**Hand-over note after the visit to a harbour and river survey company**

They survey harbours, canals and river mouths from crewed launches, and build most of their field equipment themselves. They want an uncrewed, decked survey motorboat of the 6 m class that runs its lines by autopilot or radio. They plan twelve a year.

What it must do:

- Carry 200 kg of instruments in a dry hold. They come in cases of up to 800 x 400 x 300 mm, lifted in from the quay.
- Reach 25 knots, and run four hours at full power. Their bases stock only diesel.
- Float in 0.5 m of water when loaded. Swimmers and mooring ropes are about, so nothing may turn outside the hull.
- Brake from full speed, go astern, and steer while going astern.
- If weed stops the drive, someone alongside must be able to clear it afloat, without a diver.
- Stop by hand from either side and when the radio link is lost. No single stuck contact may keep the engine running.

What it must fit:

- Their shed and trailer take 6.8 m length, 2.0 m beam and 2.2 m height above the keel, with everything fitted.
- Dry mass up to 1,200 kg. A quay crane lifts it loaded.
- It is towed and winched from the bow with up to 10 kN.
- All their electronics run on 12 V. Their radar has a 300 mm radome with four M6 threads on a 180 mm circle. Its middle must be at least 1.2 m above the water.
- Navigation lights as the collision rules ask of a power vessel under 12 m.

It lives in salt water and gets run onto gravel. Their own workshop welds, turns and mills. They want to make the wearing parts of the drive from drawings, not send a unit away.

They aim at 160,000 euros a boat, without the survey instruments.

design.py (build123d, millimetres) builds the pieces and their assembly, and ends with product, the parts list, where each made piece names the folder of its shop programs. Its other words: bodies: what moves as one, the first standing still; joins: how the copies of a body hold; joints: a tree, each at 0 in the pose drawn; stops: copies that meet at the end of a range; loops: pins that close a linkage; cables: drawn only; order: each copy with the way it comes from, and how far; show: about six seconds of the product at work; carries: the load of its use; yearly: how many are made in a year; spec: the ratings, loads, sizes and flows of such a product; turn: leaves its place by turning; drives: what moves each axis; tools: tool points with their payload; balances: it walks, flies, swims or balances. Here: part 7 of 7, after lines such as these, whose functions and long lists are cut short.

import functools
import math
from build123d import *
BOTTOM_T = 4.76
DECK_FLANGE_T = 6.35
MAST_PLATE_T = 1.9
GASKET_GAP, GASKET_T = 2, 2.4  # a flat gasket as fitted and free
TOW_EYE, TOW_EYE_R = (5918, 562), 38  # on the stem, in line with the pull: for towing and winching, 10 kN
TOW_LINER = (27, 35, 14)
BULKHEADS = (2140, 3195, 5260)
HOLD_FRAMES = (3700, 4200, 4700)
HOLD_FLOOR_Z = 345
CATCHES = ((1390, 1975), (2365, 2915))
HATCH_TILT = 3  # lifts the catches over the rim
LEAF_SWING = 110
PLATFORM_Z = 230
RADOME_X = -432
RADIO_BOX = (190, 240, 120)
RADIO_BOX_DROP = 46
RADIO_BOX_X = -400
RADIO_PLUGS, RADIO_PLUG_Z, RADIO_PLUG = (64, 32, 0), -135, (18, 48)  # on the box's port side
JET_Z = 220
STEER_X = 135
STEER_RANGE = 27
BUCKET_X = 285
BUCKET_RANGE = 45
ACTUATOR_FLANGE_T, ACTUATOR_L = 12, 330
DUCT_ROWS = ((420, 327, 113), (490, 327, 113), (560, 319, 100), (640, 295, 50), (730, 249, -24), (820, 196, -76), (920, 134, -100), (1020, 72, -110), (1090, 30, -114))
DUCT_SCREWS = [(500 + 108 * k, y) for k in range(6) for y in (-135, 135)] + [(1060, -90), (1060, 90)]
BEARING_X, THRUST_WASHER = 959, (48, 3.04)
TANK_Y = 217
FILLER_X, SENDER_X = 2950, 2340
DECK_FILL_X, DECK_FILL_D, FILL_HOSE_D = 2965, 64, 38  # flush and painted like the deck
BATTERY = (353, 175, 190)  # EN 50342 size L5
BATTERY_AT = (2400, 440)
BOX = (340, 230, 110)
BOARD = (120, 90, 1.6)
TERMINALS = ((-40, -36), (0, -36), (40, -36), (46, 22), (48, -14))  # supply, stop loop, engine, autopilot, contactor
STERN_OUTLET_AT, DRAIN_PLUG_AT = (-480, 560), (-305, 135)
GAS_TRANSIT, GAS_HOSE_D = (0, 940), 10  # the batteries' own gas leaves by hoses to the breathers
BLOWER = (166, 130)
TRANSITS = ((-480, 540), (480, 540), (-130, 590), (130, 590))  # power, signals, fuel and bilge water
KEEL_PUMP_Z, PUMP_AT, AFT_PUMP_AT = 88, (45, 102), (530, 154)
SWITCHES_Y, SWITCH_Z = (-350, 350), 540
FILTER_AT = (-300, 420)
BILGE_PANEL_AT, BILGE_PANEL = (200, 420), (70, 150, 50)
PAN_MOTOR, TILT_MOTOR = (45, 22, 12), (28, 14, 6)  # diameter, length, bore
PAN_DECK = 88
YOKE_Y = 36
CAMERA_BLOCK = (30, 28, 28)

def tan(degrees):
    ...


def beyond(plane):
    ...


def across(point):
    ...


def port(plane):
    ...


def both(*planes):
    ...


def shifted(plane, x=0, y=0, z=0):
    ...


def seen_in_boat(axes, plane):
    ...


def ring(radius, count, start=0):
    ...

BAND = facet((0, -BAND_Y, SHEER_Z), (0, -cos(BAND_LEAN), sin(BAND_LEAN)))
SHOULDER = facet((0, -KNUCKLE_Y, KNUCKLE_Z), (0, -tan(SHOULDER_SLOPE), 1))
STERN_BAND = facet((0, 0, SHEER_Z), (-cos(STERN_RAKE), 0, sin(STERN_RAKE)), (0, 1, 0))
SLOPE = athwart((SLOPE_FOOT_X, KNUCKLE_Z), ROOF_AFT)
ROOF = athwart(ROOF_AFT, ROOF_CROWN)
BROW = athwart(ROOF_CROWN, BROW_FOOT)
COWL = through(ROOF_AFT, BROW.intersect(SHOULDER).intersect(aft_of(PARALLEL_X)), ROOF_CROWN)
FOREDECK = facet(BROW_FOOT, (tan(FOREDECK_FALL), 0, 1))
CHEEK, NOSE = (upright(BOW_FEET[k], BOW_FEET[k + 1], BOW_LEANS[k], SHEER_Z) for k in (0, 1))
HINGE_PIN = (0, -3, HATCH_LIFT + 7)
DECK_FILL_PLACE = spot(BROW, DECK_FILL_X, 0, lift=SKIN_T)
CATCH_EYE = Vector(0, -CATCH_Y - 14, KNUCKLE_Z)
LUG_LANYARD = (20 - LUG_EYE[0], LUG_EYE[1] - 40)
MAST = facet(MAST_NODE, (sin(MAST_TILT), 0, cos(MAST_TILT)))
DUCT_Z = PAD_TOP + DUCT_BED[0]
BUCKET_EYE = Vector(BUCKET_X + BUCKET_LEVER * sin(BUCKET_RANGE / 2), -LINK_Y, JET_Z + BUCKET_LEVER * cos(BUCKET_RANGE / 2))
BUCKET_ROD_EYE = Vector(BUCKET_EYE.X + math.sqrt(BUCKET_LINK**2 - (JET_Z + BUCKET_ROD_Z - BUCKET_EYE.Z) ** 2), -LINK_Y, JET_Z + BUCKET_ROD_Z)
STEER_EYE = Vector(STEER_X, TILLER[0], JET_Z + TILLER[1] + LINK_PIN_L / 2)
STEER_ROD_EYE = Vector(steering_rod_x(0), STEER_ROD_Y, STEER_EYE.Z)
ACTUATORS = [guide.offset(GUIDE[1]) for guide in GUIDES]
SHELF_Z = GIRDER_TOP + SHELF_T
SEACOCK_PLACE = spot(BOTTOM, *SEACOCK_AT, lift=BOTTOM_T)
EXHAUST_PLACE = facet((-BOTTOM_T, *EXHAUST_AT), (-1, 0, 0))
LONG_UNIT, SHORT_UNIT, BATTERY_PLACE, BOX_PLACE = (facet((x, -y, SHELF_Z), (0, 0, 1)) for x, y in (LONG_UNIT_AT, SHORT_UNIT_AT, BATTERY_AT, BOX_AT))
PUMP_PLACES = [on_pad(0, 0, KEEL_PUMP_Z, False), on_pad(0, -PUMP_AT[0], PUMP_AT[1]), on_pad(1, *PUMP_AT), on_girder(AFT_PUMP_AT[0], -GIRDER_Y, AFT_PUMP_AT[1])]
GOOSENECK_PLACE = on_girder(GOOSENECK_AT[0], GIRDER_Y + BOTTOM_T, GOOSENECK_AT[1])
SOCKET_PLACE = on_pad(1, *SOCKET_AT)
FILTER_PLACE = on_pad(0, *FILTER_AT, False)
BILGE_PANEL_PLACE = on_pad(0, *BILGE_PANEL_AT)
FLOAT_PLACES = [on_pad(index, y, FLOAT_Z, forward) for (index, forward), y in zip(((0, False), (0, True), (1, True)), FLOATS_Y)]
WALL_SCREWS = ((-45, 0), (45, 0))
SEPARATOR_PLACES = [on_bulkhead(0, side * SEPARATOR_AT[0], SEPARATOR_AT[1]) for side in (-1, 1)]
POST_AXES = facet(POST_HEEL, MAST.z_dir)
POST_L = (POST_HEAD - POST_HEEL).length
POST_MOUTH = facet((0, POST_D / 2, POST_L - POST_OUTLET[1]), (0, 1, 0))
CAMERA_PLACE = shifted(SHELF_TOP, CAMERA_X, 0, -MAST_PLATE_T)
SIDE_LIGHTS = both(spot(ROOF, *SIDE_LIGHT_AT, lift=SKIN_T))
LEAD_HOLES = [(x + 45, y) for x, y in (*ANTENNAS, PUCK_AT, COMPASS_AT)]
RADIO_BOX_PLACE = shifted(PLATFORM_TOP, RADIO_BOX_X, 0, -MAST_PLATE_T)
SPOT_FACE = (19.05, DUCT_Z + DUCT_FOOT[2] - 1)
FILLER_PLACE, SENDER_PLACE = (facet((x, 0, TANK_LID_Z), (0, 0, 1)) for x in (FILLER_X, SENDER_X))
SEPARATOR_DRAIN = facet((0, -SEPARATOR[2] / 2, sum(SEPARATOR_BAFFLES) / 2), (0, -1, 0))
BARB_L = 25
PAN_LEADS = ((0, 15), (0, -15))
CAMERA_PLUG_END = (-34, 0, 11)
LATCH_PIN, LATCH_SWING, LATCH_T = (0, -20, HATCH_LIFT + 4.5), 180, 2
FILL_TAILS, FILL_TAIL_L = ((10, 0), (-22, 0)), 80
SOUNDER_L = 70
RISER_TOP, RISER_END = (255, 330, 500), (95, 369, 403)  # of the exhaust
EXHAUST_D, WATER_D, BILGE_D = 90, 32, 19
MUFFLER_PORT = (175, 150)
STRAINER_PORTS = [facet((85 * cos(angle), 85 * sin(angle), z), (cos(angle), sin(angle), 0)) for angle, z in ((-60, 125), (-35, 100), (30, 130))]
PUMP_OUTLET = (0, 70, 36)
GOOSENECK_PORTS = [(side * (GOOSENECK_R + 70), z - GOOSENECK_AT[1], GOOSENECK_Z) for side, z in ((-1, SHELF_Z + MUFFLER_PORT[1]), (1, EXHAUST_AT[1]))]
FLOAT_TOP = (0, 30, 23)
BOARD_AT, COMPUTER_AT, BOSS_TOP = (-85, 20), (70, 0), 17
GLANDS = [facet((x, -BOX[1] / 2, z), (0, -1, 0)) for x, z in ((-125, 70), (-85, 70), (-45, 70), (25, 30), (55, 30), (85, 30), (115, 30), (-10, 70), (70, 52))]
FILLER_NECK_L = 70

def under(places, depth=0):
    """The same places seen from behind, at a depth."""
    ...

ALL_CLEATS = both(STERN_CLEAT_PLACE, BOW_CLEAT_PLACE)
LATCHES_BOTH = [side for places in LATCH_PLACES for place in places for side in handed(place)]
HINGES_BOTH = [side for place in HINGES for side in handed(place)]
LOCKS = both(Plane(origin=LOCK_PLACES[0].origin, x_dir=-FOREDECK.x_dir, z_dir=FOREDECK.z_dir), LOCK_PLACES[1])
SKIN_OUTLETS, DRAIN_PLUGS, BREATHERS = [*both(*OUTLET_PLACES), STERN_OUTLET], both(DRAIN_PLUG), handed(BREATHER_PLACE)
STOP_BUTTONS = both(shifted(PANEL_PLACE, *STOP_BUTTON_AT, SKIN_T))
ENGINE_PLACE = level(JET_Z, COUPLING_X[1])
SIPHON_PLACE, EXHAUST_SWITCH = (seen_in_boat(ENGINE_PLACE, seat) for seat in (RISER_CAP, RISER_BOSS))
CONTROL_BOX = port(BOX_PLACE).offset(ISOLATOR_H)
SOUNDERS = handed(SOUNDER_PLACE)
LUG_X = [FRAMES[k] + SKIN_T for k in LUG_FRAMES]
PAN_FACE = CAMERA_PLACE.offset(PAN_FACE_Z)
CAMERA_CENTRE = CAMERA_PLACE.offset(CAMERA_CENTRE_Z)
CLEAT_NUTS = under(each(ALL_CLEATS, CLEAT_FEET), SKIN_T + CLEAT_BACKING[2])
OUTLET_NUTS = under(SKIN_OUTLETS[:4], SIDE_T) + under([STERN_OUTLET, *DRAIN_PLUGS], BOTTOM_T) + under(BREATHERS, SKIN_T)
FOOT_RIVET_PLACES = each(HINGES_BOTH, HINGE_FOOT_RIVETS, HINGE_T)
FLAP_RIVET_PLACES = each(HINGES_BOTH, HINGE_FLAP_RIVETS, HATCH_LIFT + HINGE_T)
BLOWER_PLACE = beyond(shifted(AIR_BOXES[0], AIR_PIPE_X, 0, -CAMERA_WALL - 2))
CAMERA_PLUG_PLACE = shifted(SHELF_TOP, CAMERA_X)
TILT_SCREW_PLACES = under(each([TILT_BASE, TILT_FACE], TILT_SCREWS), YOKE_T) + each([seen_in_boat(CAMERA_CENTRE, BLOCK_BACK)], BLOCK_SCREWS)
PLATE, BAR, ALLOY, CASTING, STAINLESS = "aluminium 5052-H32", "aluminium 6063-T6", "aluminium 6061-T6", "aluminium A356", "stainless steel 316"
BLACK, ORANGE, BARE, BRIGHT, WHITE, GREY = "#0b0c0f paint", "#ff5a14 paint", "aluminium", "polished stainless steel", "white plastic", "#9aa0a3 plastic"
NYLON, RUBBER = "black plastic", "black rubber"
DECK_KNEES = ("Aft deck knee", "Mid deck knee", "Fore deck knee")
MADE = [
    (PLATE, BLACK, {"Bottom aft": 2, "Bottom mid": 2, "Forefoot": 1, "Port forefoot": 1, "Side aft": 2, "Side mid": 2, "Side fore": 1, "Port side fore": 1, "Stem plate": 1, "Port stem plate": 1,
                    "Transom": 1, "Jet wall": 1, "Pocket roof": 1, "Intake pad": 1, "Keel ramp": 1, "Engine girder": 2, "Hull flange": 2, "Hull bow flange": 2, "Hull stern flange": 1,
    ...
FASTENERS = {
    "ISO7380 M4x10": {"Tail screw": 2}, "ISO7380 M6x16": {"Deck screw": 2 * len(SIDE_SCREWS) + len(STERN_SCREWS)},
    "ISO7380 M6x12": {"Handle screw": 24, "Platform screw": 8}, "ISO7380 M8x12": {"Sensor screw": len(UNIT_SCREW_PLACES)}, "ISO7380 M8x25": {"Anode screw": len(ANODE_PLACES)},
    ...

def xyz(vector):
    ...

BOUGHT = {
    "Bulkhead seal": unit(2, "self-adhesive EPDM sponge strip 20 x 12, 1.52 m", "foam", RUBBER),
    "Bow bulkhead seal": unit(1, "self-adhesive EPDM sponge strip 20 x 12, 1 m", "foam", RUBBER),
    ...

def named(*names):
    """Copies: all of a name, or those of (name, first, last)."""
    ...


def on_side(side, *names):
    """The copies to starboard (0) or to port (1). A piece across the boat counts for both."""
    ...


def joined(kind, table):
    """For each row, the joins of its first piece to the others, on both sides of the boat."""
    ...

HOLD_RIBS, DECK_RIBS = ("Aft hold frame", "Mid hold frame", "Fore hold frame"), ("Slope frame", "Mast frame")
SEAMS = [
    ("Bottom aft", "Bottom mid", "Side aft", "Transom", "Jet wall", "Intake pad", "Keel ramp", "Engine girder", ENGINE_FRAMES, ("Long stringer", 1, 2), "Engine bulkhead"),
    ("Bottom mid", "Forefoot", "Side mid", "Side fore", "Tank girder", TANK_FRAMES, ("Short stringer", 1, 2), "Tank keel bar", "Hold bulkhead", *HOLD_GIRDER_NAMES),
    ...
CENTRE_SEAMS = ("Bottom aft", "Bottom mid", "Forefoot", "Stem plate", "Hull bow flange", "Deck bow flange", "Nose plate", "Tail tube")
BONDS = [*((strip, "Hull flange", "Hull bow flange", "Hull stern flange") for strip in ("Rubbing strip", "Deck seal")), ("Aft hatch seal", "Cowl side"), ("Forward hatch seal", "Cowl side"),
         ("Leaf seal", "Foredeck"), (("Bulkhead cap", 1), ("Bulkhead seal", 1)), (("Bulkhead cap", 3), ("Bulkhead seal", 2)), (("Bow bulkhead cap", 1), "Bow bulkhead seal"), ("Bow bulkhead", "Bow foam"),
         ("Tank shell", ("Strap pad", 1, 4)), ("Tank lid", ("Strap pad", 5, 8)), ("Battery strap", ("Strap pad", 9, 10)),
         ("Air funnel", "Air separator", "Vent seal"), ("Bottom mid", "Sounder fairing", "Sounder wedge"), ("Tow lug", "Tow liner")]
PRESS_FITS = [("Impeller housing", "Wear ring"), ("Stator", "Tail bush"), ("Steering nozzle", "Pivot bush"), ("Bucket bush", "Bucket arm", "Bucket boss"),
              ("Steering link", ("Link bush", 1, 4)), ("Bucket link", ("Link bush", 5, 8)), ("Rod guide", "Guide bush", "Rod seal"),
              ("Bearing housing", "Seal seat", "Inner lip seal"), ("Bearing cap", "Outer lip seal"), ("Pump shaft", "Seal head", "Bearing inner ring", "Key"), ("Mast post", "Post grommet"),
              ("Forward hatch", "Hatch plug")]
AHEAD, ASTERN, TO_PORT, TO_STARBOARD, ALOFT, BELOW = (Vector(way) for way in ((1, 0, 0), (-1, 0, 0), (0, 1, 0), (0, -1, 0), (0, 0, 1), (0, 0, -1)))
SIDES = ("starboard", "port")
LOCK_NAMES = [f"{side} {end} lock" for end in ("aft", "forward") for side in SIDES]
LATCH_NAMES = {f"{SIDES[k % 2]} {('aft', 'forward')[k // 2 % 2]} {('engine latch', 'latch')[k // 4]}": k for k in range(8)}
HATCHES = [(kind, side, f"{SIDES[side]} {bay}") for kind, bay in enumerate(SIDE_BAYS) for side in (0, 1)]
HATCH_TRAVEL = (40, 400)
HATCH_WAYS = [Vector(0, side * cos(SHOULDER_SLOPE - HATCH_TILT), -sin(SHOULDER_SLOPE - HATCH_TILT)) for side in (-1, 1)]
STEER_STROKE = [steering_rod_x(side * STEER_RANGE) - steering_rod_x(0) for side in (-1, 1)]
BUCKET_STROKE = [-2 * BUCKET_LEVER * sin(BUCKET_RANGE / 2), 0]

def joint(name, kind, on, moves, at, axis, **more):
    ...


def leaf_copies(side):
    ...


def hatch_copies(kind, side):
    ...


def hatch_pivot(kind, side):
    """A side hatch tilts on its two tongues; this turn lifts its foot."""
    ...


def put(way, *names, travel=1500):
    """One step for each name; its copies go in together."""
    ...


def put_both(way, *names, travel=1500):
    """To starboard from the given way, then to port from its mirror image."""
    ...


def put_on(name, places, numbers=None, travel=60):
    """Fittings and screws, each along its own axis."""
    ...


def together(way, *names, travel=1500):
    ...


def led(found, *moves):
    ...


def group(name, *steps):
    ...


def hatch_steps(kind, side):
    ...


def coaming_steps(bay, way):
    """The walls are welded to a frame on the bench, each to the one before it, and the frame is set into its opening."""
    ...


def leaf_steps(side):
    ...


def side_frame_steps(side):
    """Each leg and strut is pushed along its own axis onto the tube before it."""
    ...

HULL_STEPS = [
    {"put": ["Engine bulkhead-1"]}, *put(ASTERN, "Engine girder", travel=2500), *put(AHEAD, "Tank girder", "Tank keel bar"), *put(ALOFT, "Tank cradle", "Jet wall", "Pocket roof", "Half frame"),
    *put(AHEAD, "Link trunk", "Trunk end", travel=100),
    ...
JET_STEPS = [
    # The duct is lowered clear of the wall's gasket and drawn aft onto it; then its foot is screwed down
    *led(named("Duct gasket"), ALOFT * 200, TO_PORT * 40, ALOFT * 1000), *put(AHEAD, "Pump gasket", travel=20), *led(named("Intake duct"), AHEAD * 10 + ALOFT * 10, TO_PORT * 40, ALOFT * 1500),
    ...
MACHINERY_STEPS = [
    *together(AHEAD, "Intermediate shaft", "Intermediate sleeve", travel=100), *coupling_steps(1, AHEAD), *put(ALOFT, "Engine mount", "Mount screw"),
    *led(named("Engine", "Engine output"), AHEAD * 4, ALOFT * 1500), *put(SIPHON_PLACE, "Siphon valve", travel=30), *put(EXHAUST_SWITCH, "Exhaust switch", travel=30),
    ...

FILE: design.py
DECK_STEPS = [
    *group("deck", [{"put": ["Deck stern flange-1"]}], put_both(ALOFT, "Deck flange", "Deck bow flange"), put(ALOFT, *DECK_RIBS, "Engine deck bulkhead", "Hold deck bulkhead", "Bow deck bulkhead", "Spine bar"),
           put_both(BAND, "Band aft", "Band mid", "Band fore"), put_both(CHEEK, "Cheek"), put_both(NOSE, "Nose plate"), put(STERN_BAND, "Stern band"),
           put_both(SHOULDER, "Shoulder aft", "Shoulder post", "Shoulder mid", "Shoulder fore"), put(ALOFT, "Stern deck", "Foredeck"), put_both(COWL, "Cowl side"), put(ALOFT, "Aft slope", "Roof", "Brow"),
           put_both(TO_PORT, *DECK_KNEES, travel=200), coaming_steps("engine", COWL.z_dir), coaming_steps("tank", COWL.z_dir), coaming_steps("hold", ALOFT),
           put(BELOW, "Roof doubler", "Stern hatch rim", "Spine flange", "Cleat backing", ("Bulkhead cap", 2), ("Bulkhead cap", 4), ("Bow bulkhead cap", 2)), put_on("Cleat", ALL_CLEATS), put_on("Cleat nut", CLEAT_NUTS),
           put_on("Breather", BREATHERS), put_on("Outlet nut", OUTLET_NUTS, (8, 9)), put(BROW, "Deck fill"), put(beyond(BROW), "Deck fill nut"),
           put(ROOF, "Side light"), put(beyond(ROOF), ("Sensor screw", 4, 5)),
           put_both(BELOW, "Air funnel"), put(AHEAD, ("Transit", 8), "Air separator", travel=60), put(ASTERN, "Separator screw", travel=60), put_both(COWL, "Vent seal"),
           put_both(COWL, "Aft hatch seal", "Forward hatch seal"), put_both(ALOFT, "Leaf seal"),
           leaf_steps(0), leaf_steps(1), put_on("Foot rivet", FOOT_RIVET_PLACES), put_on("Flap rivet", FLAP_RIVET_PLACES), together(-FOREDECK.z_dir, "Lock body", "Lock cam"), put_on("Bezel nut", LOCKS)),
    *put(ALOFT, "Deck stern spacer", "Deck seal", "Bulkhead seal", "Bow bulkhead seal"), *put_both(ALOFT, "Deck spacer", "Deck bow spacer"), *put(ALOFT, "@deck", "Deck screw", ("Eye bolt", 1, 4), "Bow eye"),
    *put(BELOW, ("Eye bolt", 5, 8), "Bow eye nut", travel=30),
    *group("stern hatch", [{"put": ["Stern hatch-1"]}], put(BELOW, "Air box", "Blower"), put(SLOPE, "Air box screw")), *put(ALOFT, "Stern hatch gasket", "@stern hatch"), *put(SLOPE, "Stern hatch knob"),
    {"put": ["Rubbing strip-1"], "in_place": "wound"},  # unrolled once round the boat and glued
]
CAMERA_STEPS = group("camera", [{"put": ["Camera housing-1"]}],
                     group("gimbal", [{"put": ["Camera cradle-1"]}], together(TO_PORT, "Tilt stator", "Tilt rotor"), put_on("Tilt screw", TILT_SCREW_PLACES, (3, 4)), put(MAST.x_dir, "Camera block"),
                           put_on("Tilt screw", TILT_SCREW_PLACES, (5, 6))),
                     together(beyond(MAST), "Pan stator", "Pan rotor"), put(MAST, ("Pan screw", 1, 2)), put(beyond(MAST), "Camera yoke", ("Pan screw", 3, 4), "@gimbal"),
                     put_on("Tilt screw", TILT_SCREW_PLACES, (1, 2), 10), put(beyond(MAST), "Dome ring", "Camera dome", "Dome screw"), put(MAST, "Neck ring"))
MAST_STEPS = [
    *group("mast", group("starboard frame", side_frame_steps(0)), [{"put": ["@starboard frame"]}], put(TO_PORT, "Nose tube", "Shelf tie", "Top tie", ("Tail tube", 1), ("Tail tube", 2), "Camera shelf"),
           group("port frame", side_frame_steps(1)), put(TO_PORT, "@port frame"), put(beyond(MAST), "Mast post", "Post foot"), put(MAST, "Platform", "Weld stud"),
           put(MAST, "Grommet", "Camera plug", "Antenna", "Compass", travel=30), together(MAST, "Light stem", "Masthead light", travel=30),
           put(beyond(MAST), "Camera plug nut", travel=30),
           led(named(("Sensor screw", 1)), MAST.z_dir * -60, MAST.x_dir * -1000), put(TO_PORT, "Post grommet", travel=30), together(MAST, "Radome foot", "Radome", "Radome seal"),
           led(named(("Platform screw", 1, 4)), MAST.z_dir * -60, MAST.x_dir * -1000), led(["Radio box-1"], MAST.z_dir * -50, MAST.x_dir * -1000), put(MAST, ("Platform screw", 5, 8), travel=30),
           together(beyond(MAST), "Side camera", "Side camera dome", travel=30), put(MAST, ("Sensor screw", 2, 3), travel=30), CAMERA_STEPS, put(beyond(MAST), "@camera"), put(MAST, "Camera screw")),
    *put(ALOFT, "@mast"), *put(ALOFT, "Mast bolt", travel=50), *put(BELOW, "Mast nut", travel=30), *put(ROOF, "Post screw", travel=30),
]

# Cables and hoses run straight between their corners, with bends of three and a half diameters. Their plugs, ties, hose clips and the tee in the drain are left out
def cable(d, *corners, finish=RUBBER, bodies=()):
    """The last corners may lie on moving bodies."""
    corners, bodies = [Vector(corner) for corner in corners], ["hull"] * (len(corners) - len(bodies)) + list(bodies)
    runs = [(b - a).normalized() for a, b in zip(corners, corners[1:])]
    way = [(bodies[0], corners[0], runs[0])]
    for body, corner, before, after in zip(bodies[1:], corners[1:], runs, runs[1:]):
        reach = 3.5 * d * tan(before.get_angle(after) / 2)
        way += [(body, corner - before * reach, before), (body, corner + after * reach, after)][: 1 + (reach > 0.1)]
    return {"d": d, "finish": finish, "through": [[body, xyz(point), xyz(run)] for body, point, run in way + [(bodies[-1], corners[-1], runs[-1])]]}


def at(place, *points):
    return [place.from_local_coords(point) for point in points]


def leaving(place, start, end):
    return at(place, (0, 0, start), (0, 0, end))


def lane(transit, number, *stations):
    """One of the ways through a transit, carried on to each station; from the eighth on they are for thin cables."""
    dy, dz = [(0, 0), *ring(15, 6), *ring(20, 6, 30)][number]
    return [(x, TRANSITS[transit][0] + dy, TRANSITS[transit][1] + dz) for x in stations]


def from_power_box(x, y, z):
    return [(x, y, SHELF_Z + BOX[2]), (x, y, z)]


def power_lane(number, x, *stations):
    """Up from the power box at x, and along the starboard side."""
    return from_power_box(*lane(0, number, x)[0]) + lane(0, number, *stations)


def from_panel(column, row, reach):
    """Out of the bilge panel's top, or with a negative reach out of its foot."""
    edge = math.copysign(BILGE_PANEL[1] / 2, reach)
    return at(BILGE_PANEL_PLACE, *((24 * column, y, 16 + 22 * row) for y in (edge, edge + reach)))


def panel_to_engine_bay(column, number):
    """Aft through the bilge hose's transit."""
    return from_panel(column, 1, 40) + lane(3, number, BILGE_PANEL_PLACE.origin.X + 38, 2100)


def panel_to_hold(column, z, number):
    """Low along the tank's port side, and up to the transit ahead of it."""
    x, y = BULKHEADS[1] - 35 - 12 * column, TANK_Y + 20
    way = lane(3, number, x, 3240)
    return from_panel(column, 1, z - BILGE_PANEL_AT[1] + BILGE_PANEL[1] / 2) + [(2225, y, z), (x, y, z), (x, way[0][1], 480), *way]


def from_board(terminal, z):
    x, y = (corner + offset for corner, offset in zip(BOARD_AT, TERMINALS[terminal]))
    return [(x, y, BOSS_TOP + BOARD[2]), (x, y, z)]


def from_control_box(gland, height):
    """From the stop board or the autopilot out through a gland, and up beside the tank."""
    x, y, z = GLANDS[gland].origin
    inside = [*(from_board(min(gland, 4), z) if x < 0 else []), (x, -70, z)]
    return at(CONTROL_BOX, *inside, (x, y - 60, z), (x, y - 60, height - CONTROL_BOX.origin.Z))


def signal_lane(number, gland, *stations):
    way = lane(1, number, CONTROL_BOX.origin.X + GLANDS[gland].origin.X, *stations)
    return from_control_box(gland, way[0][2]) + way


def up_the_post(plug):
    """From under the roof out of the post's port side, and round to one of the radio box's plugs."""
    x, y, z = (-8, -1, 7)[plug], BOX_SIDE + RADIO_PLUG[1] + 35 + 12 * plug, POST_MOUTH.origin.Z
    return at(POST_AXES, (x, -6, -220), (x, -6, z), (x, y, z)) + at(RADIO_BOX_PLACE, *((RADIO_PLUGS[plug], end, RADIO_PLUG_Z) for end in (y, BOX_SIDE + RADIO_PLUG[1])))


def button_lead(side, core, *way):
    """Hangs in a bight behind the engine, so that the hatch can be lifted off and laid aside with its button plugged in."""
    y, hatch = (-1, 1)[side] * (150 + 20 * core), f"{SIDES[side]} engine cover"
    return cable(6, *way, (1230, y, 960), (880, y, 720), (1560, y, 800), *at(STOP_BUTTONS[side], (4 - 8 * core, 0, -120), (4 - 8 * core, 0, -34)), finish=YELLOW, bodies=[hatch] * 2)


def lanyard(kind, side, name):
    """Keeps an unlatched hatch aboard; it has a snap hook at the lug."""
    lug, catch = LUG_X[kind], CATCHES[kind][0] + DECK_FLANGE_T
    corners = [(lug, *LUG_LANYARD), (lug - 60, *LUG_LANYARD), ((lug + catch) / 2, -620, 320), (catch + 60, -620, 520), CATCH_EYE + (catch + 60, 0, 0), CATCH_EYE + (catch, 0, 0)]
    return cable(4, *(across(Vector(corner)) if side else corner for corner in corners), finish=WHITE, bodies=[f"{name} cover"] * 2)


def gas_hose(side, breather):
    """From a battery's aft end, up behind the separator and aft under the roof."""
    x, y, (_, z) = BULKHEADS[0] + 48, side * BATTERY_AT[1], GAS_TRANSIT
    start = Vector(BATTERY_AT[0] - BATTERY[0] / 2, y, SHELF_Z + BATTERY[2] - 16)
    return cable(GAS_HOSE_D, start, (x, y, start.Z), (x, y - side * 12, 520), (x, y - side * 12, z - 15), (x, side * 8, z), (2060, side * 8, z), (1950, side * 215, z), (1220, side * 215, z + 3),
                 *leaving(breather, -120, -48), finish=HOSE)


def to_top_unit(x, y, *ends):
    """From the radio box, up through a lead hole in the platform and into a unit's foot."""
    x -= RADIO_BOX_X
    start = (-BOX_END, min(y, BOX_SIDE - 12), -70) if x < -BOX_END else (x, math.copysign(BOX_SIDE, y), -70)
    return cable(5, *at(RADIO_BOX_PLACE, start, (x, y, -70), *((x + dx, y, z) for dx, z in ends)))


RED, YELLOW, HOSE = "red rubber", "yellow rubber", "#2f3336 rubber"
BOX_END, BOX_SIDE, TILT_LEAD_Y = RADIO_BOX[0] / 2, RADIO_BOX[1] / 2, YOKE_Y - TILT_MOTOR[1] / 4
SHELF_LEAD_Z = 3 + MAST_PLATE_T - PLATFORM_Z
PLUS_X, MINUS_X = (BATTERY_AT[0] + pole * (BATTERY[0] / 2 - 30) for pole in (-1, 1))
POLE_Z, SWITCH_X = SHELF_Z + BATTERY[2] + 10, BULKHEADS[0] + 28
SEACOCK_TAILS = under(both(SEACOCK_PLACE), BOTTOM_T)
STRAINER_TAILS = [seen_in_boat(port(SHORT_UNIT), tail) for tail in STRAINER_PORTS]
PUMP_TAILS = [at(place, PUMP_OUTLET, Vector(PUMP_OUTLET) + (0, rise, 0)) for place, rise in zip(PUMP_PLACES, (100, 250, 160, 50))]
FILTER_X = FILTER_PLACE.origin.X - 40
PUMP_LEADS = [at(place, (side * 75, 130, 36), (side * 75, 20, 36), (side * 28, 20, 36)) for place, side in zip(PUMP_PLACES, (1, 1, 1, -1))]
OUTLET_TAILS = [leaving(place, -150, -48) for place in SKIN_OUTLETS]
ACTUATOR_PLUGS = [[at(place, (x, y, ACTUATOR_L + reach), (x, y, ACTUATOR_L + 30)) for x, y, reach in ((-12, 50, 110), (12, 50, 90), (0, 78, 70))] for place in ACTUATORS]
FLOAT_LEADS = [at(place, Vector(FLOAT_TOP) + (0, 60, 0), FLOAT_TOP) for place in FLOAT_PLACES]
SWITCH_LEADS = [at(EXHAUST_SWITCH, (x, 0, 90), (x, 0, 30)) for x in (-4, 4)]
SOCKET_TAILS = [at(SOCKET_PLACE, (x, 140, 25), (x, 35, 25)) for x in (-16, 16)]
BOTTLE_TAILS = [at(LONG_UNIT, (210, y, 200), (210, y, 68), (160, y, 68)) for y in (-5, 5)]
SOUNDER_TAILS = [[at(place, (x, 0, -200), (x, 0, -SOUNDER_L)) for x in (0, 15)] for place in SOUNDERS]
DRAIN_TAILS = [leaving(seen_in_boat(place, SEPARATOR_DRAIN), BARB_L, BARB_L + 70) for place in SEPARATOR_PLACES]
FILL_ENDS = [at(DECK_FILL_PLACE, (*tail, -FILL_TAIL_L - 100), (*tail, -FILL_TAIL_L)) for tail in FILL_TAILS]

# Supply, all 12 V and two-pole:
#   starting rail, 300 A: starboard battery, its isolator, the starter. The alternator's 120 A go to the power box, and from its charge relay by the charge lead to the starboard isolator
#   service rail, 200 A: port battery, its isolator, the power box. Fused from there: mast 10 A, payload 15 A, control box 5 A;
#   and behind the contactor the bucket's actuator 80 A, the steering's 50 A, blower 10 A, fuel valve 2 A
#   bilge rail, 20 A, always live: from the port battery's poles, ahead of its isolator, to the bilge panel. Fused from there: each bilge pump 7.5 A
#   5 V rail, 0.1 A: the stop board's regulator, for its watchdog
# Drivers: the engine has its controller and each actuator its driver, brake and sensor, all on the autopilot's CAN line, with the echo sounders on a second one.
#   The bilge panel reads the three float switches, each pump's current and the tank's level, and reports them to the autopilot by CAN
#   The radio box feeds and switches radar, compass, lights and cameras, and reaches the autopilot by Ethernet; the gimbal motors have their drivers and encoders built in
# Stop circuit: both stop buttons and the radio stop, each with two contacts in series, the extinguisher's pressure switch and the exhaust's temperature switch feed the coils of two relays in series, whose contacts the watchdog reads back.
#   They feed the engine's run input and, by a lead of its own, the contactor, which cuts actuators, blower and fuel
WIRING = [
    *(cable(12, (PLUS_X, side * (BATTERY_AT[1] - 9), POLE_Z), (PLUS_X, y, POLE_Z), (SWITCH_X, y, POLE_Z), (SWITCH_X, y, SWITCH_Z - 35), finish=RED) for side, y in zip((-1, 1), SWITCHES_Y)),
    cable(12, (SWITCH_X, SWITCHES_Y[0], SWITCH_Z + 35), (SWITCH_X, SWITCHES_Y[0], 645), (2290, -487, 645), *lane(0, 3, 2290, 1900), (1740, -400, 580), (1640, -330, 378), (1640, -205, 278), finish=RED),
    cable(12, (SWITCH_X, SWITCHES_Y[1], SWITCH_Z + 35), (SWITCH_X, SWITCHES_Y[1], 680), (SWITCH_X, -250, 680), (2700, -280, 680), *from_power_box(2840, -380, 520)[::-1], finish=RED),
    cable(12, (MINUS_X + 9, -BATTERY_AT[1], POLE_Z), *from_power_box(2800, -BATTERY_AT[1], POLE_Z)[::-1]),
    cable(12, (MINUS_X + 9, BATTERY_AT[1], POLE_Z), (2660, BATTERY_AT[1], POLE_Z), (2660, 260, 620), (2660, -300, 620), *from_power_box(2800, -380, 520)[::-1]),
    cable(12, *power_lane(6, 2800, 1800), (1530, -260, 450), (1575, -130, 340)),
    cable(10, *power_lane(5, 2800, 2060), (1980, -400, 435), (1980, -257, 435), finish=RED),
    cable(10, *from_power_box(2860, -400, 500), (2740, -280, 545), (SWITCH_X, -270, SWITCH_Z), (SWITCH_X, SWITCHES_Y[0] + 35, SWITCH_Z), finish=RED),
    cable(12, *power_lane(0, 2850, 1200), (1120, -330, 640), (1000, -100, 620), *ACTUATOR_PLUGS[0][0]),
    cable(12, *power_lane(1, 2850, 1330), *ACTUATOR_PLUGS[1][0]),
    cable(6, *power_lane(4, 2850, 1100), (700, -420, 560), *at(BLOWER_PLACE, (0, 160, 94), (0, BLOWER[0] / 2, 94))),
    cable(5, *from_power_box(3000, -360, 660), *at(SENDER_PLACE, (-40, -40, 110), (-40, 0, 100), (-40, 0, GASKET_GAP + 46))),
    cable(10, *power_lane(1, 3060, 3250), *SOCKET_TAILS[0]),
    cable(6, *from_control_box(7, 610), (2880, -280, 610), *from_power_box(2940, -400, 500)[::-1]),
    cable(8, *from_control_box(0, 600), (2815, -300, 600), *from_power_box(2880, -360, 500)[::-1]),
    cable(8, *from_power_box(2920, -360, 500), (2760, -300, 650), (2760, 487, 650), *lane(1, 2, 2600, 1900), (1840, 200, 740), *up_the_post(2)),
    # Bilge panel: its feed, the four pumps, the three float switches, the tank's level and its CAN line
    cable(8, (PLUS_X, BATTERY_AT[1], POLE_Z + 8), (PLUS_X, BATTERY_AT[1], 500), (2235, 300, 545), *from_panel(1, 1, 55)[::-1], finish=RED),
    cable(8, (MINUS_X, BATTERY_AT[1], POLE_Z + 8), (MINUS_X, BATTERY_AT[1], 500), (2240, 290, 590), *from_panel(1, 0, 100)[::-1]),
    cable(6, *panel_to_engine_bay(-1, 11), (2110, 75, 420), *PUMP_LEADS[0]),
    cable(6, *from_panel(-1, 0, -50), (2185, 30, 290), *PUMP_LEADS[1][1:]),
    cable(6, *panel_to_hold(0, 285, 11), (3244, 120, 400), *PUMP_LEADS[2]),
    cable(6, *panel_to_engine_bay(0, 7), (2095, 260, 680), (2030, 500, 640), *lane(1, 7, 1940, 1000), (900, 240, 600), (900, -20, 600), (760, -80, 330), *PUMP_LEADS[3]),
    cable(5, *from_panel(0, 0, 50), *lane(3, 12, 2169, 2110), *FLOAT_LEADS[0]),
    cable(5, *from_panel(0, 0, -70), *FLOAT_LEADS[1]),
    cable(5, *panel_to_hold(1, 300, 10), (3231, -120, 400), *FLOAT_LEADS[2]),
    cable(5, *from_panel(-1, 0, 25), (2235, 60, 530), *at(SENDER_PLACE, (-100, 50, 34), (-35, 50, 34), (-35, 10, 34))),
    cable(6, *at(CONTROL_BOX, *((GLANDS[8].origin.X, y, GLANDS[8].origin.Z) for y in (-70, -BOX[1] / 2 - 85))), (2240, 250, 318), *from_panel(1, 0, -27)[::-1]),
    # The jet's duct is bonded to the hull and its anodes
    cable(6, (*DUCT_SCREWS[2], SPOT_FACE[1] + 8), (*DUCT_SCREWS[2], AFT_PUMP_AT[1]), *at(PUMP_PLACES[3], (WALL_SCREWS[0][0], 0, 45), (WALL_SCREWS[0][0], 0, 9)), finish=YELLOW),
    # Stop circuit
    button_lead(1, 0, *signal_lane(5, 1, 2000), (1900, 100, 900)),
    *(button_lead(side, 1, (1260, 0, 960)) for side in (0, 1)),
    button_lead(0, 0, *BOTTLE_TAILS[0][::-1], (1300, -300, 800)),
    cable(5, *BOTTLE_TAILS[1][::-1], (1100, -200, 720), *SWITCH_LEADS[0], finish=YELLOW),
    cable(5, *SWITCH_LEADS[1][::-1], (1450, 150, 810), *up_the_post(0), finish=YELLOW),
    cable(5, *at(CONTROL_BOX, *from_board(3, 45), (COMPUTER_AT[0] - 55, BOARD_AT[1] + TERMINALS[3][1], 45))),
    # Engine run and CAN, actuators' CAN, echo sounders, Ethernet
    cable(8, *signal_lane(4, 2, 2080), (2080, 300, 740), (2000, -300, 740), (1750, -260, 460), (1750, -160, 460)),
    cable(6, *signal_lane(3, 3, 1330), (1270, 290, 480), *ACTUATOR_PLUGS[0][1]),
    cable(6, *ACTUATOR_PLUGS[0][2][::-1], (1180, -60, 520), *ACTUATOR_PLUGS[1][2]),
    cable(6, *signal_lane(5, 4, 3370), *SOUNDER_TAILS[1][0]),
    cable(6, *SOUNDER_TAILS[1][1][::-1], *SOUNDER_TAILS[0][1]),
    cable(7, *signal_lane(0, 5, 1960), (1900, 60, 760), *up_the_post(1)),
    cable(7, *signal_lane(1, 6, 3260), *SOCKET_TAILS[1]),
    # On the mast
    cable(10, *at(RADIO_BOX_PLACE, (RADOME_X - RADIO_BOX_X, 0, -RADIO_BOX_DROP), (RADOME_X - RADIO_BOX_X, 0, MAST_PLATE_T))),
    *(to_top_unit(x, y, (0, 24), (-24, 24)) for x, y in LEAD_HOLES[:3]),
    to_top_unit(*LEAD_HOLES[3], (0, 12.5)),
    *(cable(5, *at(RADIO_BOX_PLACE, (-82, side * BOX_SIDE, -70), (-94, side * 151, -70))) for side in (-1, 1)),
    *(cable(5, *at(RADIO_BOX_PLACE, (BOX_END, side * 100, -150), (150, side * 100, -150), (150, side * 100, 8 - POST_L)), *at(light, (-80, 0, 12), (-22, 0, 12))) for side, light in zip((-1, 1), SIDE_LIGHTS)),
    cable(5, *at(RADIO_BOX_PLACE, (BOX_END, 50, -160), (150, 50, -160), (150, 50, SHELF_LEAD_Z)), *at(CAMERA_PLUG_PLACE, (-110, 0, 3), Vector(CAMERA_PLUG_END) - (30, 0, 0), CAMERA_PLUG_END)),
    cable(5, *at(CAMERA_PLUG_PLACE, (0, 0, -9)), *at(CAMERA_PLACE, (0, 0, -30), (*PAN_LEADS[0], -65), (*PAN_LEADS[0], -PAN_DECK))),
    *(cable(2, *at(shifted(CAMERA_PLACE, x), (*PAN_LEADS[1], -PAN_DECK), (*PAN_LEADS[1], -70), (0, 0, -70), (0, 0, -PAN_DECK)),
            *at(shifted(CAMERA_CENTRE, x), (0, 0, 32), (0, TILT_LEAD_Y, 30), (0, TILT_LEAD_Y, TILT_MOTOR[0] / 2)), bodies=["camera yoke"] * 3) for x in (-1.1, 1.1)),
    cable(1.5, *at(CAMERA_CENTRE, (TILT_MOTOR[0] / 2, TILT_LEAD_Y, 0), (21, TILT_LEAD_Y, 0), (20, 43, 0), (0, 46, 0), (0, 35, 0), (0, CAMERA_BLOCK[1] / 2, 0)), bodies=["camera yoke"] * 5 + ["camera"]),
    # The radio's earth lead hangs in a loop to the rear leg
    cable(12, *at(RADIO_BOX_PLACE, (-BOX_END, -50, -60)), (1515, -110, 1602), (1476, -258, 1602), (1452, -300, 1535), (1449, -332, 1450), (1470, -365, 1360), (1521, -398, 1280)),
]

HOSES = [
    # The exhaust falls from the riser to the waterlock, and leaves over the gooseneck
    cable(EXHAUST_D, *at(ENGINE_PLACE, RISER_END), *at(port(LONG_UNIT), (330, 0, MUFFLER_PORT[1]), (MUFFLER_PORT[0], 0, MUFFLER_PORT[1])), finish=HOSE),
    cable(EXHAUST_D, *at(port(LONG_UNIT), (-MUFFLER_PORT[0], 0, MUFFLER_PORT[1])), *at(GOOSENECK_PLACE, GOOSENECK_PORTS[0]), finish=HOSE),
    cable(EXHAUST_D, *at(GOOSENECK_PLACE, GOOSENECK_PORTS[1]), EXHAUST_PLACE.offset(-70).origin, finish=HOSE),
    cable(WATER_D, *leaving(SEACOCK_TAILS[0], 105, 280), (1335, -200, 385), *leaving(STRAINER_TAILS[0], 185, 0), finish=HOSE),
    cable(WATER_D, *leaving(SEACOCK_TAILS[1], 105, 256), *leaving(STRAINER_TAILS[1], 110, 0), finish=HOSE),
    cable(WATER_D, *leaving(STRAINER_TAILS[2], 0, 75), (1500, 540, 375), (2010, 480, 375), (2010, 210, 330), finish=HOSE),
    cable(BILGE_D, *PUMP_TAILS[0], (2060, 130, 490), *lane(3, 0, 2060, 2300), (2600, 580, 610), *OUTLET_TAILS[1], finish=WHITE),
    cable(BILGE_D, *PUMP_TAILS[1], (2240, -260, 490), (2640, -570, 610), *OUTLET_TAILS[0], finish=WHITE),
    cable(BILGE_D, *PUMP_TAILS[2], (3285, TRANSITS[3][0], 450), *lane(3, 0, 3285, 3120), (3120, 450, 590), *OUTLET_TAILS[3], finish=WHITE),
    cable(BILGE_D, *PUMP_TAILS[3], (AFT_PUMP_AT[0], -243, 350), (AFT_PUMP_AT[0], -243, 660), (260, STERN_OUTLET_AT[0], 660), *OUTLET_TAILS[4], finish=WHITE),
    cable(BILGE_D, *DRAIN_TAILS[0], (2500, -560, 630), *OUTLET_TAILS[2], finish=WHITE),
    cable(BILGE_D, *DRAIN_TAILS[1], (2290, -368, 642), finish=WHITE),
    # Fuel: feed through the filter, return, fill and vent
    cable(10, (SENDER_X - 55, 0, 599), (2250, 0, 599), (2210, -123, 602), (FILTER_X, -123, 602), (FILTER_X, -215, 602), (FILTER_X, -215, 425), (FILTER_X, FILTER_AT[0] + 32, 425), finish=HOSE),
    cable(10, (FILTER_X, FILTER_AT[0] - 32, 425), (FILTER_X, -380, 425), (1860, -330, 490), (1860, -130, 490), finish=HOSE),
    cable(10, (2020, -95, 579), (2050, -95, 579), (2090, -140, 579), (SENDER_X, -140, 579), (SENDER_X, -60, 590), (SENDER_X, -18, 590), finish=HOSE),
    cable(FILL_HOSE_D, *leaving(FILLER_PLACE, FILLER_NECK_L, FILLER_NECK_L + 70), *FILL_ENDS[0], finish=HOSE),
    cable(16, *leaving(SENDER_PLACE, GASKET_GAP + 40, 150), *FILL_ENDS[1], finish=HOSE),
    # Each battery's gas rises through a hose of its own to a breather
    *(gas_hose(side, tail) for side, tail in zip((-1, 1), BREATHERS)),
]
LANYARDS = [lanyard(*hatch) for hatch in HATCHES]

product = {
    "name": "Uncrewed survey boat, 6 m",
    "yearly": 12,
    "pieces": {name: {"folder": name.lower().replace(" ", "_"), "material": material, "finish": finish} for material, finish, counts in MADE for name in counts}
    | {name: {"bought": size, "material": STAINLESS, "finish": "stainless steel"} for size, counts in FASTENERS.items() for name in counts}
    | {name: row[1] for name, row in BOUGHT.items()},
    "bodies": {
        "hull": ["Engine bulkhead-1"],
        "shaft line": named("Pump shaft", "Key", "Seal head", "Circlip", "Thrust washer", "Bearing inner ring", "Coupling flange", "Nut washer", "Shaft nut", "Impeller", "Impeller nut", "Impeller shim",
                            "Intermediate shaft", "Intermediate sleeve", "Coupling screw", "Engine output"),
        "nozzle": named("Steering nozzle", "Pivot bush", "Link pin", "Link screw", ("Disc anode", 3), ("Anode screw", 3)),
        "steering link": named("Steering link", ("Link bush", 1, 4)),
        "bucket": named("Bucket arm", "Bucket boss", "Lever spacer", "Lever cheek", "Bucket splitter", "Bucket scoop", "Port bucket scoop", "Bucket cheek", "Bucket tube", "Bucket bush",
                        ("Clevis pin", 3), ("Pin clip", 3), ("Disc anode", 1, 2), ("Anode screw", 1, 2)),
        "bucket link": named("Bucket link", ("Link bush", 5, 8)),
        **{f"{name} rod": named(*((part, number) for part in ("Push rod", "Rod fork", "Fork nut", "Clevis pin", "Pin clip"))) for number, name in enumerate(("steering", "bucket"), 1)},
        "camera yoke": named("Pan rotor", "Camera yoke", ("Pan screw", 3, 4), "Tilt stator", ("Tilt screw", 1, 2)),
        "camera": named("Tilt rotor", "Camera cradle", "Camera block", ("Tilt screw", 3, 6)),
        **{f"{name} leaf": leaf_copies(side) for side, name in enumerate(SIDES)},
        **{f"{name} cover": hatch_copies(kind, side) for kind, side, name in HATCHES},
        **{f"{name} loop": named(("Latch loop", k + 1)) for name, k in LATCH_NAMES.items()},
        **{f"{name} cam": [cam] for name, cam in zip(LOCK_NAMES, named("Lock cam"))},
    },
    "joins": joined("weld", SEAMS) + [[*on_side(0, name), *on_side(1, name), "weld"] for name in CENTRE_SEAMS] + joined("glue", BONDS) + joined("press", PRESS_FITS)
    + [["Blower-1", "Air box-1", "clamp"]] + [[clip, pin, "snap"] for clip, pin in zip(named("Pin clip"), named("Clevis pin"))],
    "joints": [
        joint("impeller", "hinge", "hull", "shaft line", (BEARING_X, 0, JET_Z), AHEAD),
        joint("steering", "hinge", "hull", "nozzle", (STEER_X, 0, JET_Z), ALOFT, range=[-STEER_RANGE, STEER_RANGE]),
        joint("steering stroke", "slide", "hull", "steering rod", ACTUATORS[0].origin, AHEAD, range=STEER_STROKE),
        joint("steering link pin", "hinge", "steering rod", "steering link", STEER_ROD_EYE, ALOFT),
        joint("reverse", "hinge", "hull", "bucket", (BUCKET_X, 0, JET_Z), TO_STARBOARD, range=[0, BUCKET_RANGE]),
        joint("bucket stroke", "slide", "hull", "bucket rod", ACTUATORS[1].origin, AHEAD, range=BUCKET_STROKE),
        joint("bucket link pin", "hinge", "bucket rod", "bucket link", BUCKET_ROD_EYE, TO_STARBOARD),
        joint("camera pan", "hinge", "hull", "camera yoke", PAN_FACE.origin, MAST.z_dir, range=[-180, 180]),
        joint("camera tilt", "hinge", "camera yoke", "camera", CAMERA_CENTRE.origin, TO_PORT, range=[-20, 90]),
        *(joint(f"{name} hatch", "hinge", "hull", f"{name} leaf", HINGES_BOTH[side].from_local_coords(HINGE_PIN), HINGES_BOTH[side].x_dir, range=[0, LEAF_SWING],
                after={lock: 90 for lock in LOCK_NAMES[side::2]}, holds_by=named(("Hinge flap", side + 1), ("Hinge foot", side + 1))) for side, name in enumerate(SIDES)),
        *(joint(name, "hinge", f"{SIDES[k % 2]} leaf", f"{name} cam", LOCKS[k].origin, LOCKS[k].z_dir, holds_by=named(("Lock cam", k + 1), ("Lock body", k + 1))) for k, name in enumerate(LOCK_NAMES)),
        *(joint(name, "hinge", "hull", f"{name} loop", LATCHES_BOTH[k].from_local_coords(LATCH_PIN), LATCHES_BOTH[k].x_dir, range=[0, LATCH_SWING], holds_by=named(("Latch loop", k + 1), ("Latch", k + 1)))
          for name, k in LATCH_NAMES.items()),
        # With its latches open a side hatch still hangs on its catches: its foot is lifted, and then it slides off its tongues
        *(joint(f"{name} hatch", "turn-slide", "hull", f"{name} cover", hatch_pivot(kind, side)[0], HATCH_WAYS[side], about=xyz(hatch_pivot(kind, side)[1]), loose=True,
                range={"turn": [0, HATCH_TILT], "slide": [0, HATCH_TRAVEL[kind]]},
                after={latch: LATCH_SWING for latch in list(LATCH_NAMES)[4 * kind + side : 4 * kind + 4 : 2]} | {f"{name} hatch.turn": HATCH_TILT}) for kind, side, name in HATCHES),
    ],
    "stops": [{"joint": f"{name} hatch", "at": LEAF_SWING, "between": named(("Hinge flap", side + 1), ("Hinge foot", side + 1))} for side, name in enumerate(SIDES)]
    + [{"joint": name, "at": LATCH_SWING, "between": named(("Latch loop", k + 1), ("Latch", k + 1))} for name, k in LATCH_NAMES.items()],
    "loops": [{"between": ["steering link", "nozzle"], "at": xyz(STEER_EYE), "axis": xyz(ALOFT)}, {"between": ["bucket link", "bucket"], "at": xyz(BUCKET_EYE), "axis": xyz(TO_STARBOARD)}],
    # At 4,000 rpm the jet passes 0.3 m3/s and pushes 7.5 kN; with the bucket down the controller holds the engine under 2,300 rpm.
    # The bucket then needs 710 N m at rest and 1,120 N m in a crash stop from 15 m/s; 7 kN on its 203 mm arm are 1,420 N m. The steering's driver is limited to half that current
    "drives": [
        {"joint": "impeller", "by": named("Engine", "Engine output"), "rated": 265, "peak": 330, "speed": 4000 * 6},
        {"joint": "steering", "by": named(("Actuator", 1), ("Push rod", 1)), "rated": 340, "peak": 410, "speed": 22, "brake": True},
        {"joint": "reverse", "by": named(("Actuator", 2), ("Push rod", 2)), "rated": 1180, "peak": 1420, "speed": 20, "brake": True},
        {"joint": "camera pan", "by": named("Pan stator", "Pan rotor"), "rated": 0.1, "peak": 0.2, "speed": 90},
        {"joint": "camera tilt", "by": named("Tilt stator", "Tilt rotor"), "rated": 0.03, "peak": 0.06, "speed": 60},
    ],
    "tools": [{"on": "Hold floor-1", "at": [HOLD_FRAMES[1], 0, HOLD_FLOOR_Z + BOTTOM_T], "payload_kg": 200}],
    "carries": [{"on": ["Hold floor-1"], "newtons": 2000}],
    "balances": True,  # it floats
    "cables": WIRING + HOSES + LANYARDS,
    "order": HULL_STEPS + JET_STEPS + MACHINERY_STEPS + DECK_STEPS + MAST_STEPS + [step for kind, side, _ in HATCHES for step in hatch_steps(kind, side)],
    "show": [
        {"move": {"impeller": 720, "steering": STEER_RANGE, "camera pan": 70, "camera tilt": 15}, "seconds": 1.3, "steady": True},
        {"move": {"impeller": 1800, "steering": -STEER_RANGE, "camera pan": -70, "camera tilt": 45}, "seconds": 2, "steady": True},
        {"move": {"impeller": 2520, "steering": 0, "reverse": BUCKET_RANGE, "camera pan": 0, "camera tilt": 0}, "seconds": 1.5, "steady": True},
        {"move": {lock: 90 for lock in LOCK_NAMES}, "seconds": 0.3},
        {"move": {f"{name} hatch": LEAF_SWING for name in SIDES}, "seconds": 1.3},
    ],
    "spec": {"grams": 1060000, "volts": 12, "size": [6100, 1740, 2140], "hot": {"Exhaust outlet-1": 60},
             "loads": [{"on": "Tow liner-1", "newtons": 10000, "way": xyz(AHEAD), "at": [TOW_EYE[0] + TOW_LINER[0] / 2, 0, TOW_EYE[1]]},
                       {"joint": "reverse", "newton_metres": 1120}, {"joint": "steering", "newton_metres": 240}],
             "flows": [{"of": "water", "bar": 2.5, "in": [DUCT_ROWS[4][0], 0, DUCT_Z + 40], "out": [STEER_X, 0, JET_Z], "bore": 20}]},
}
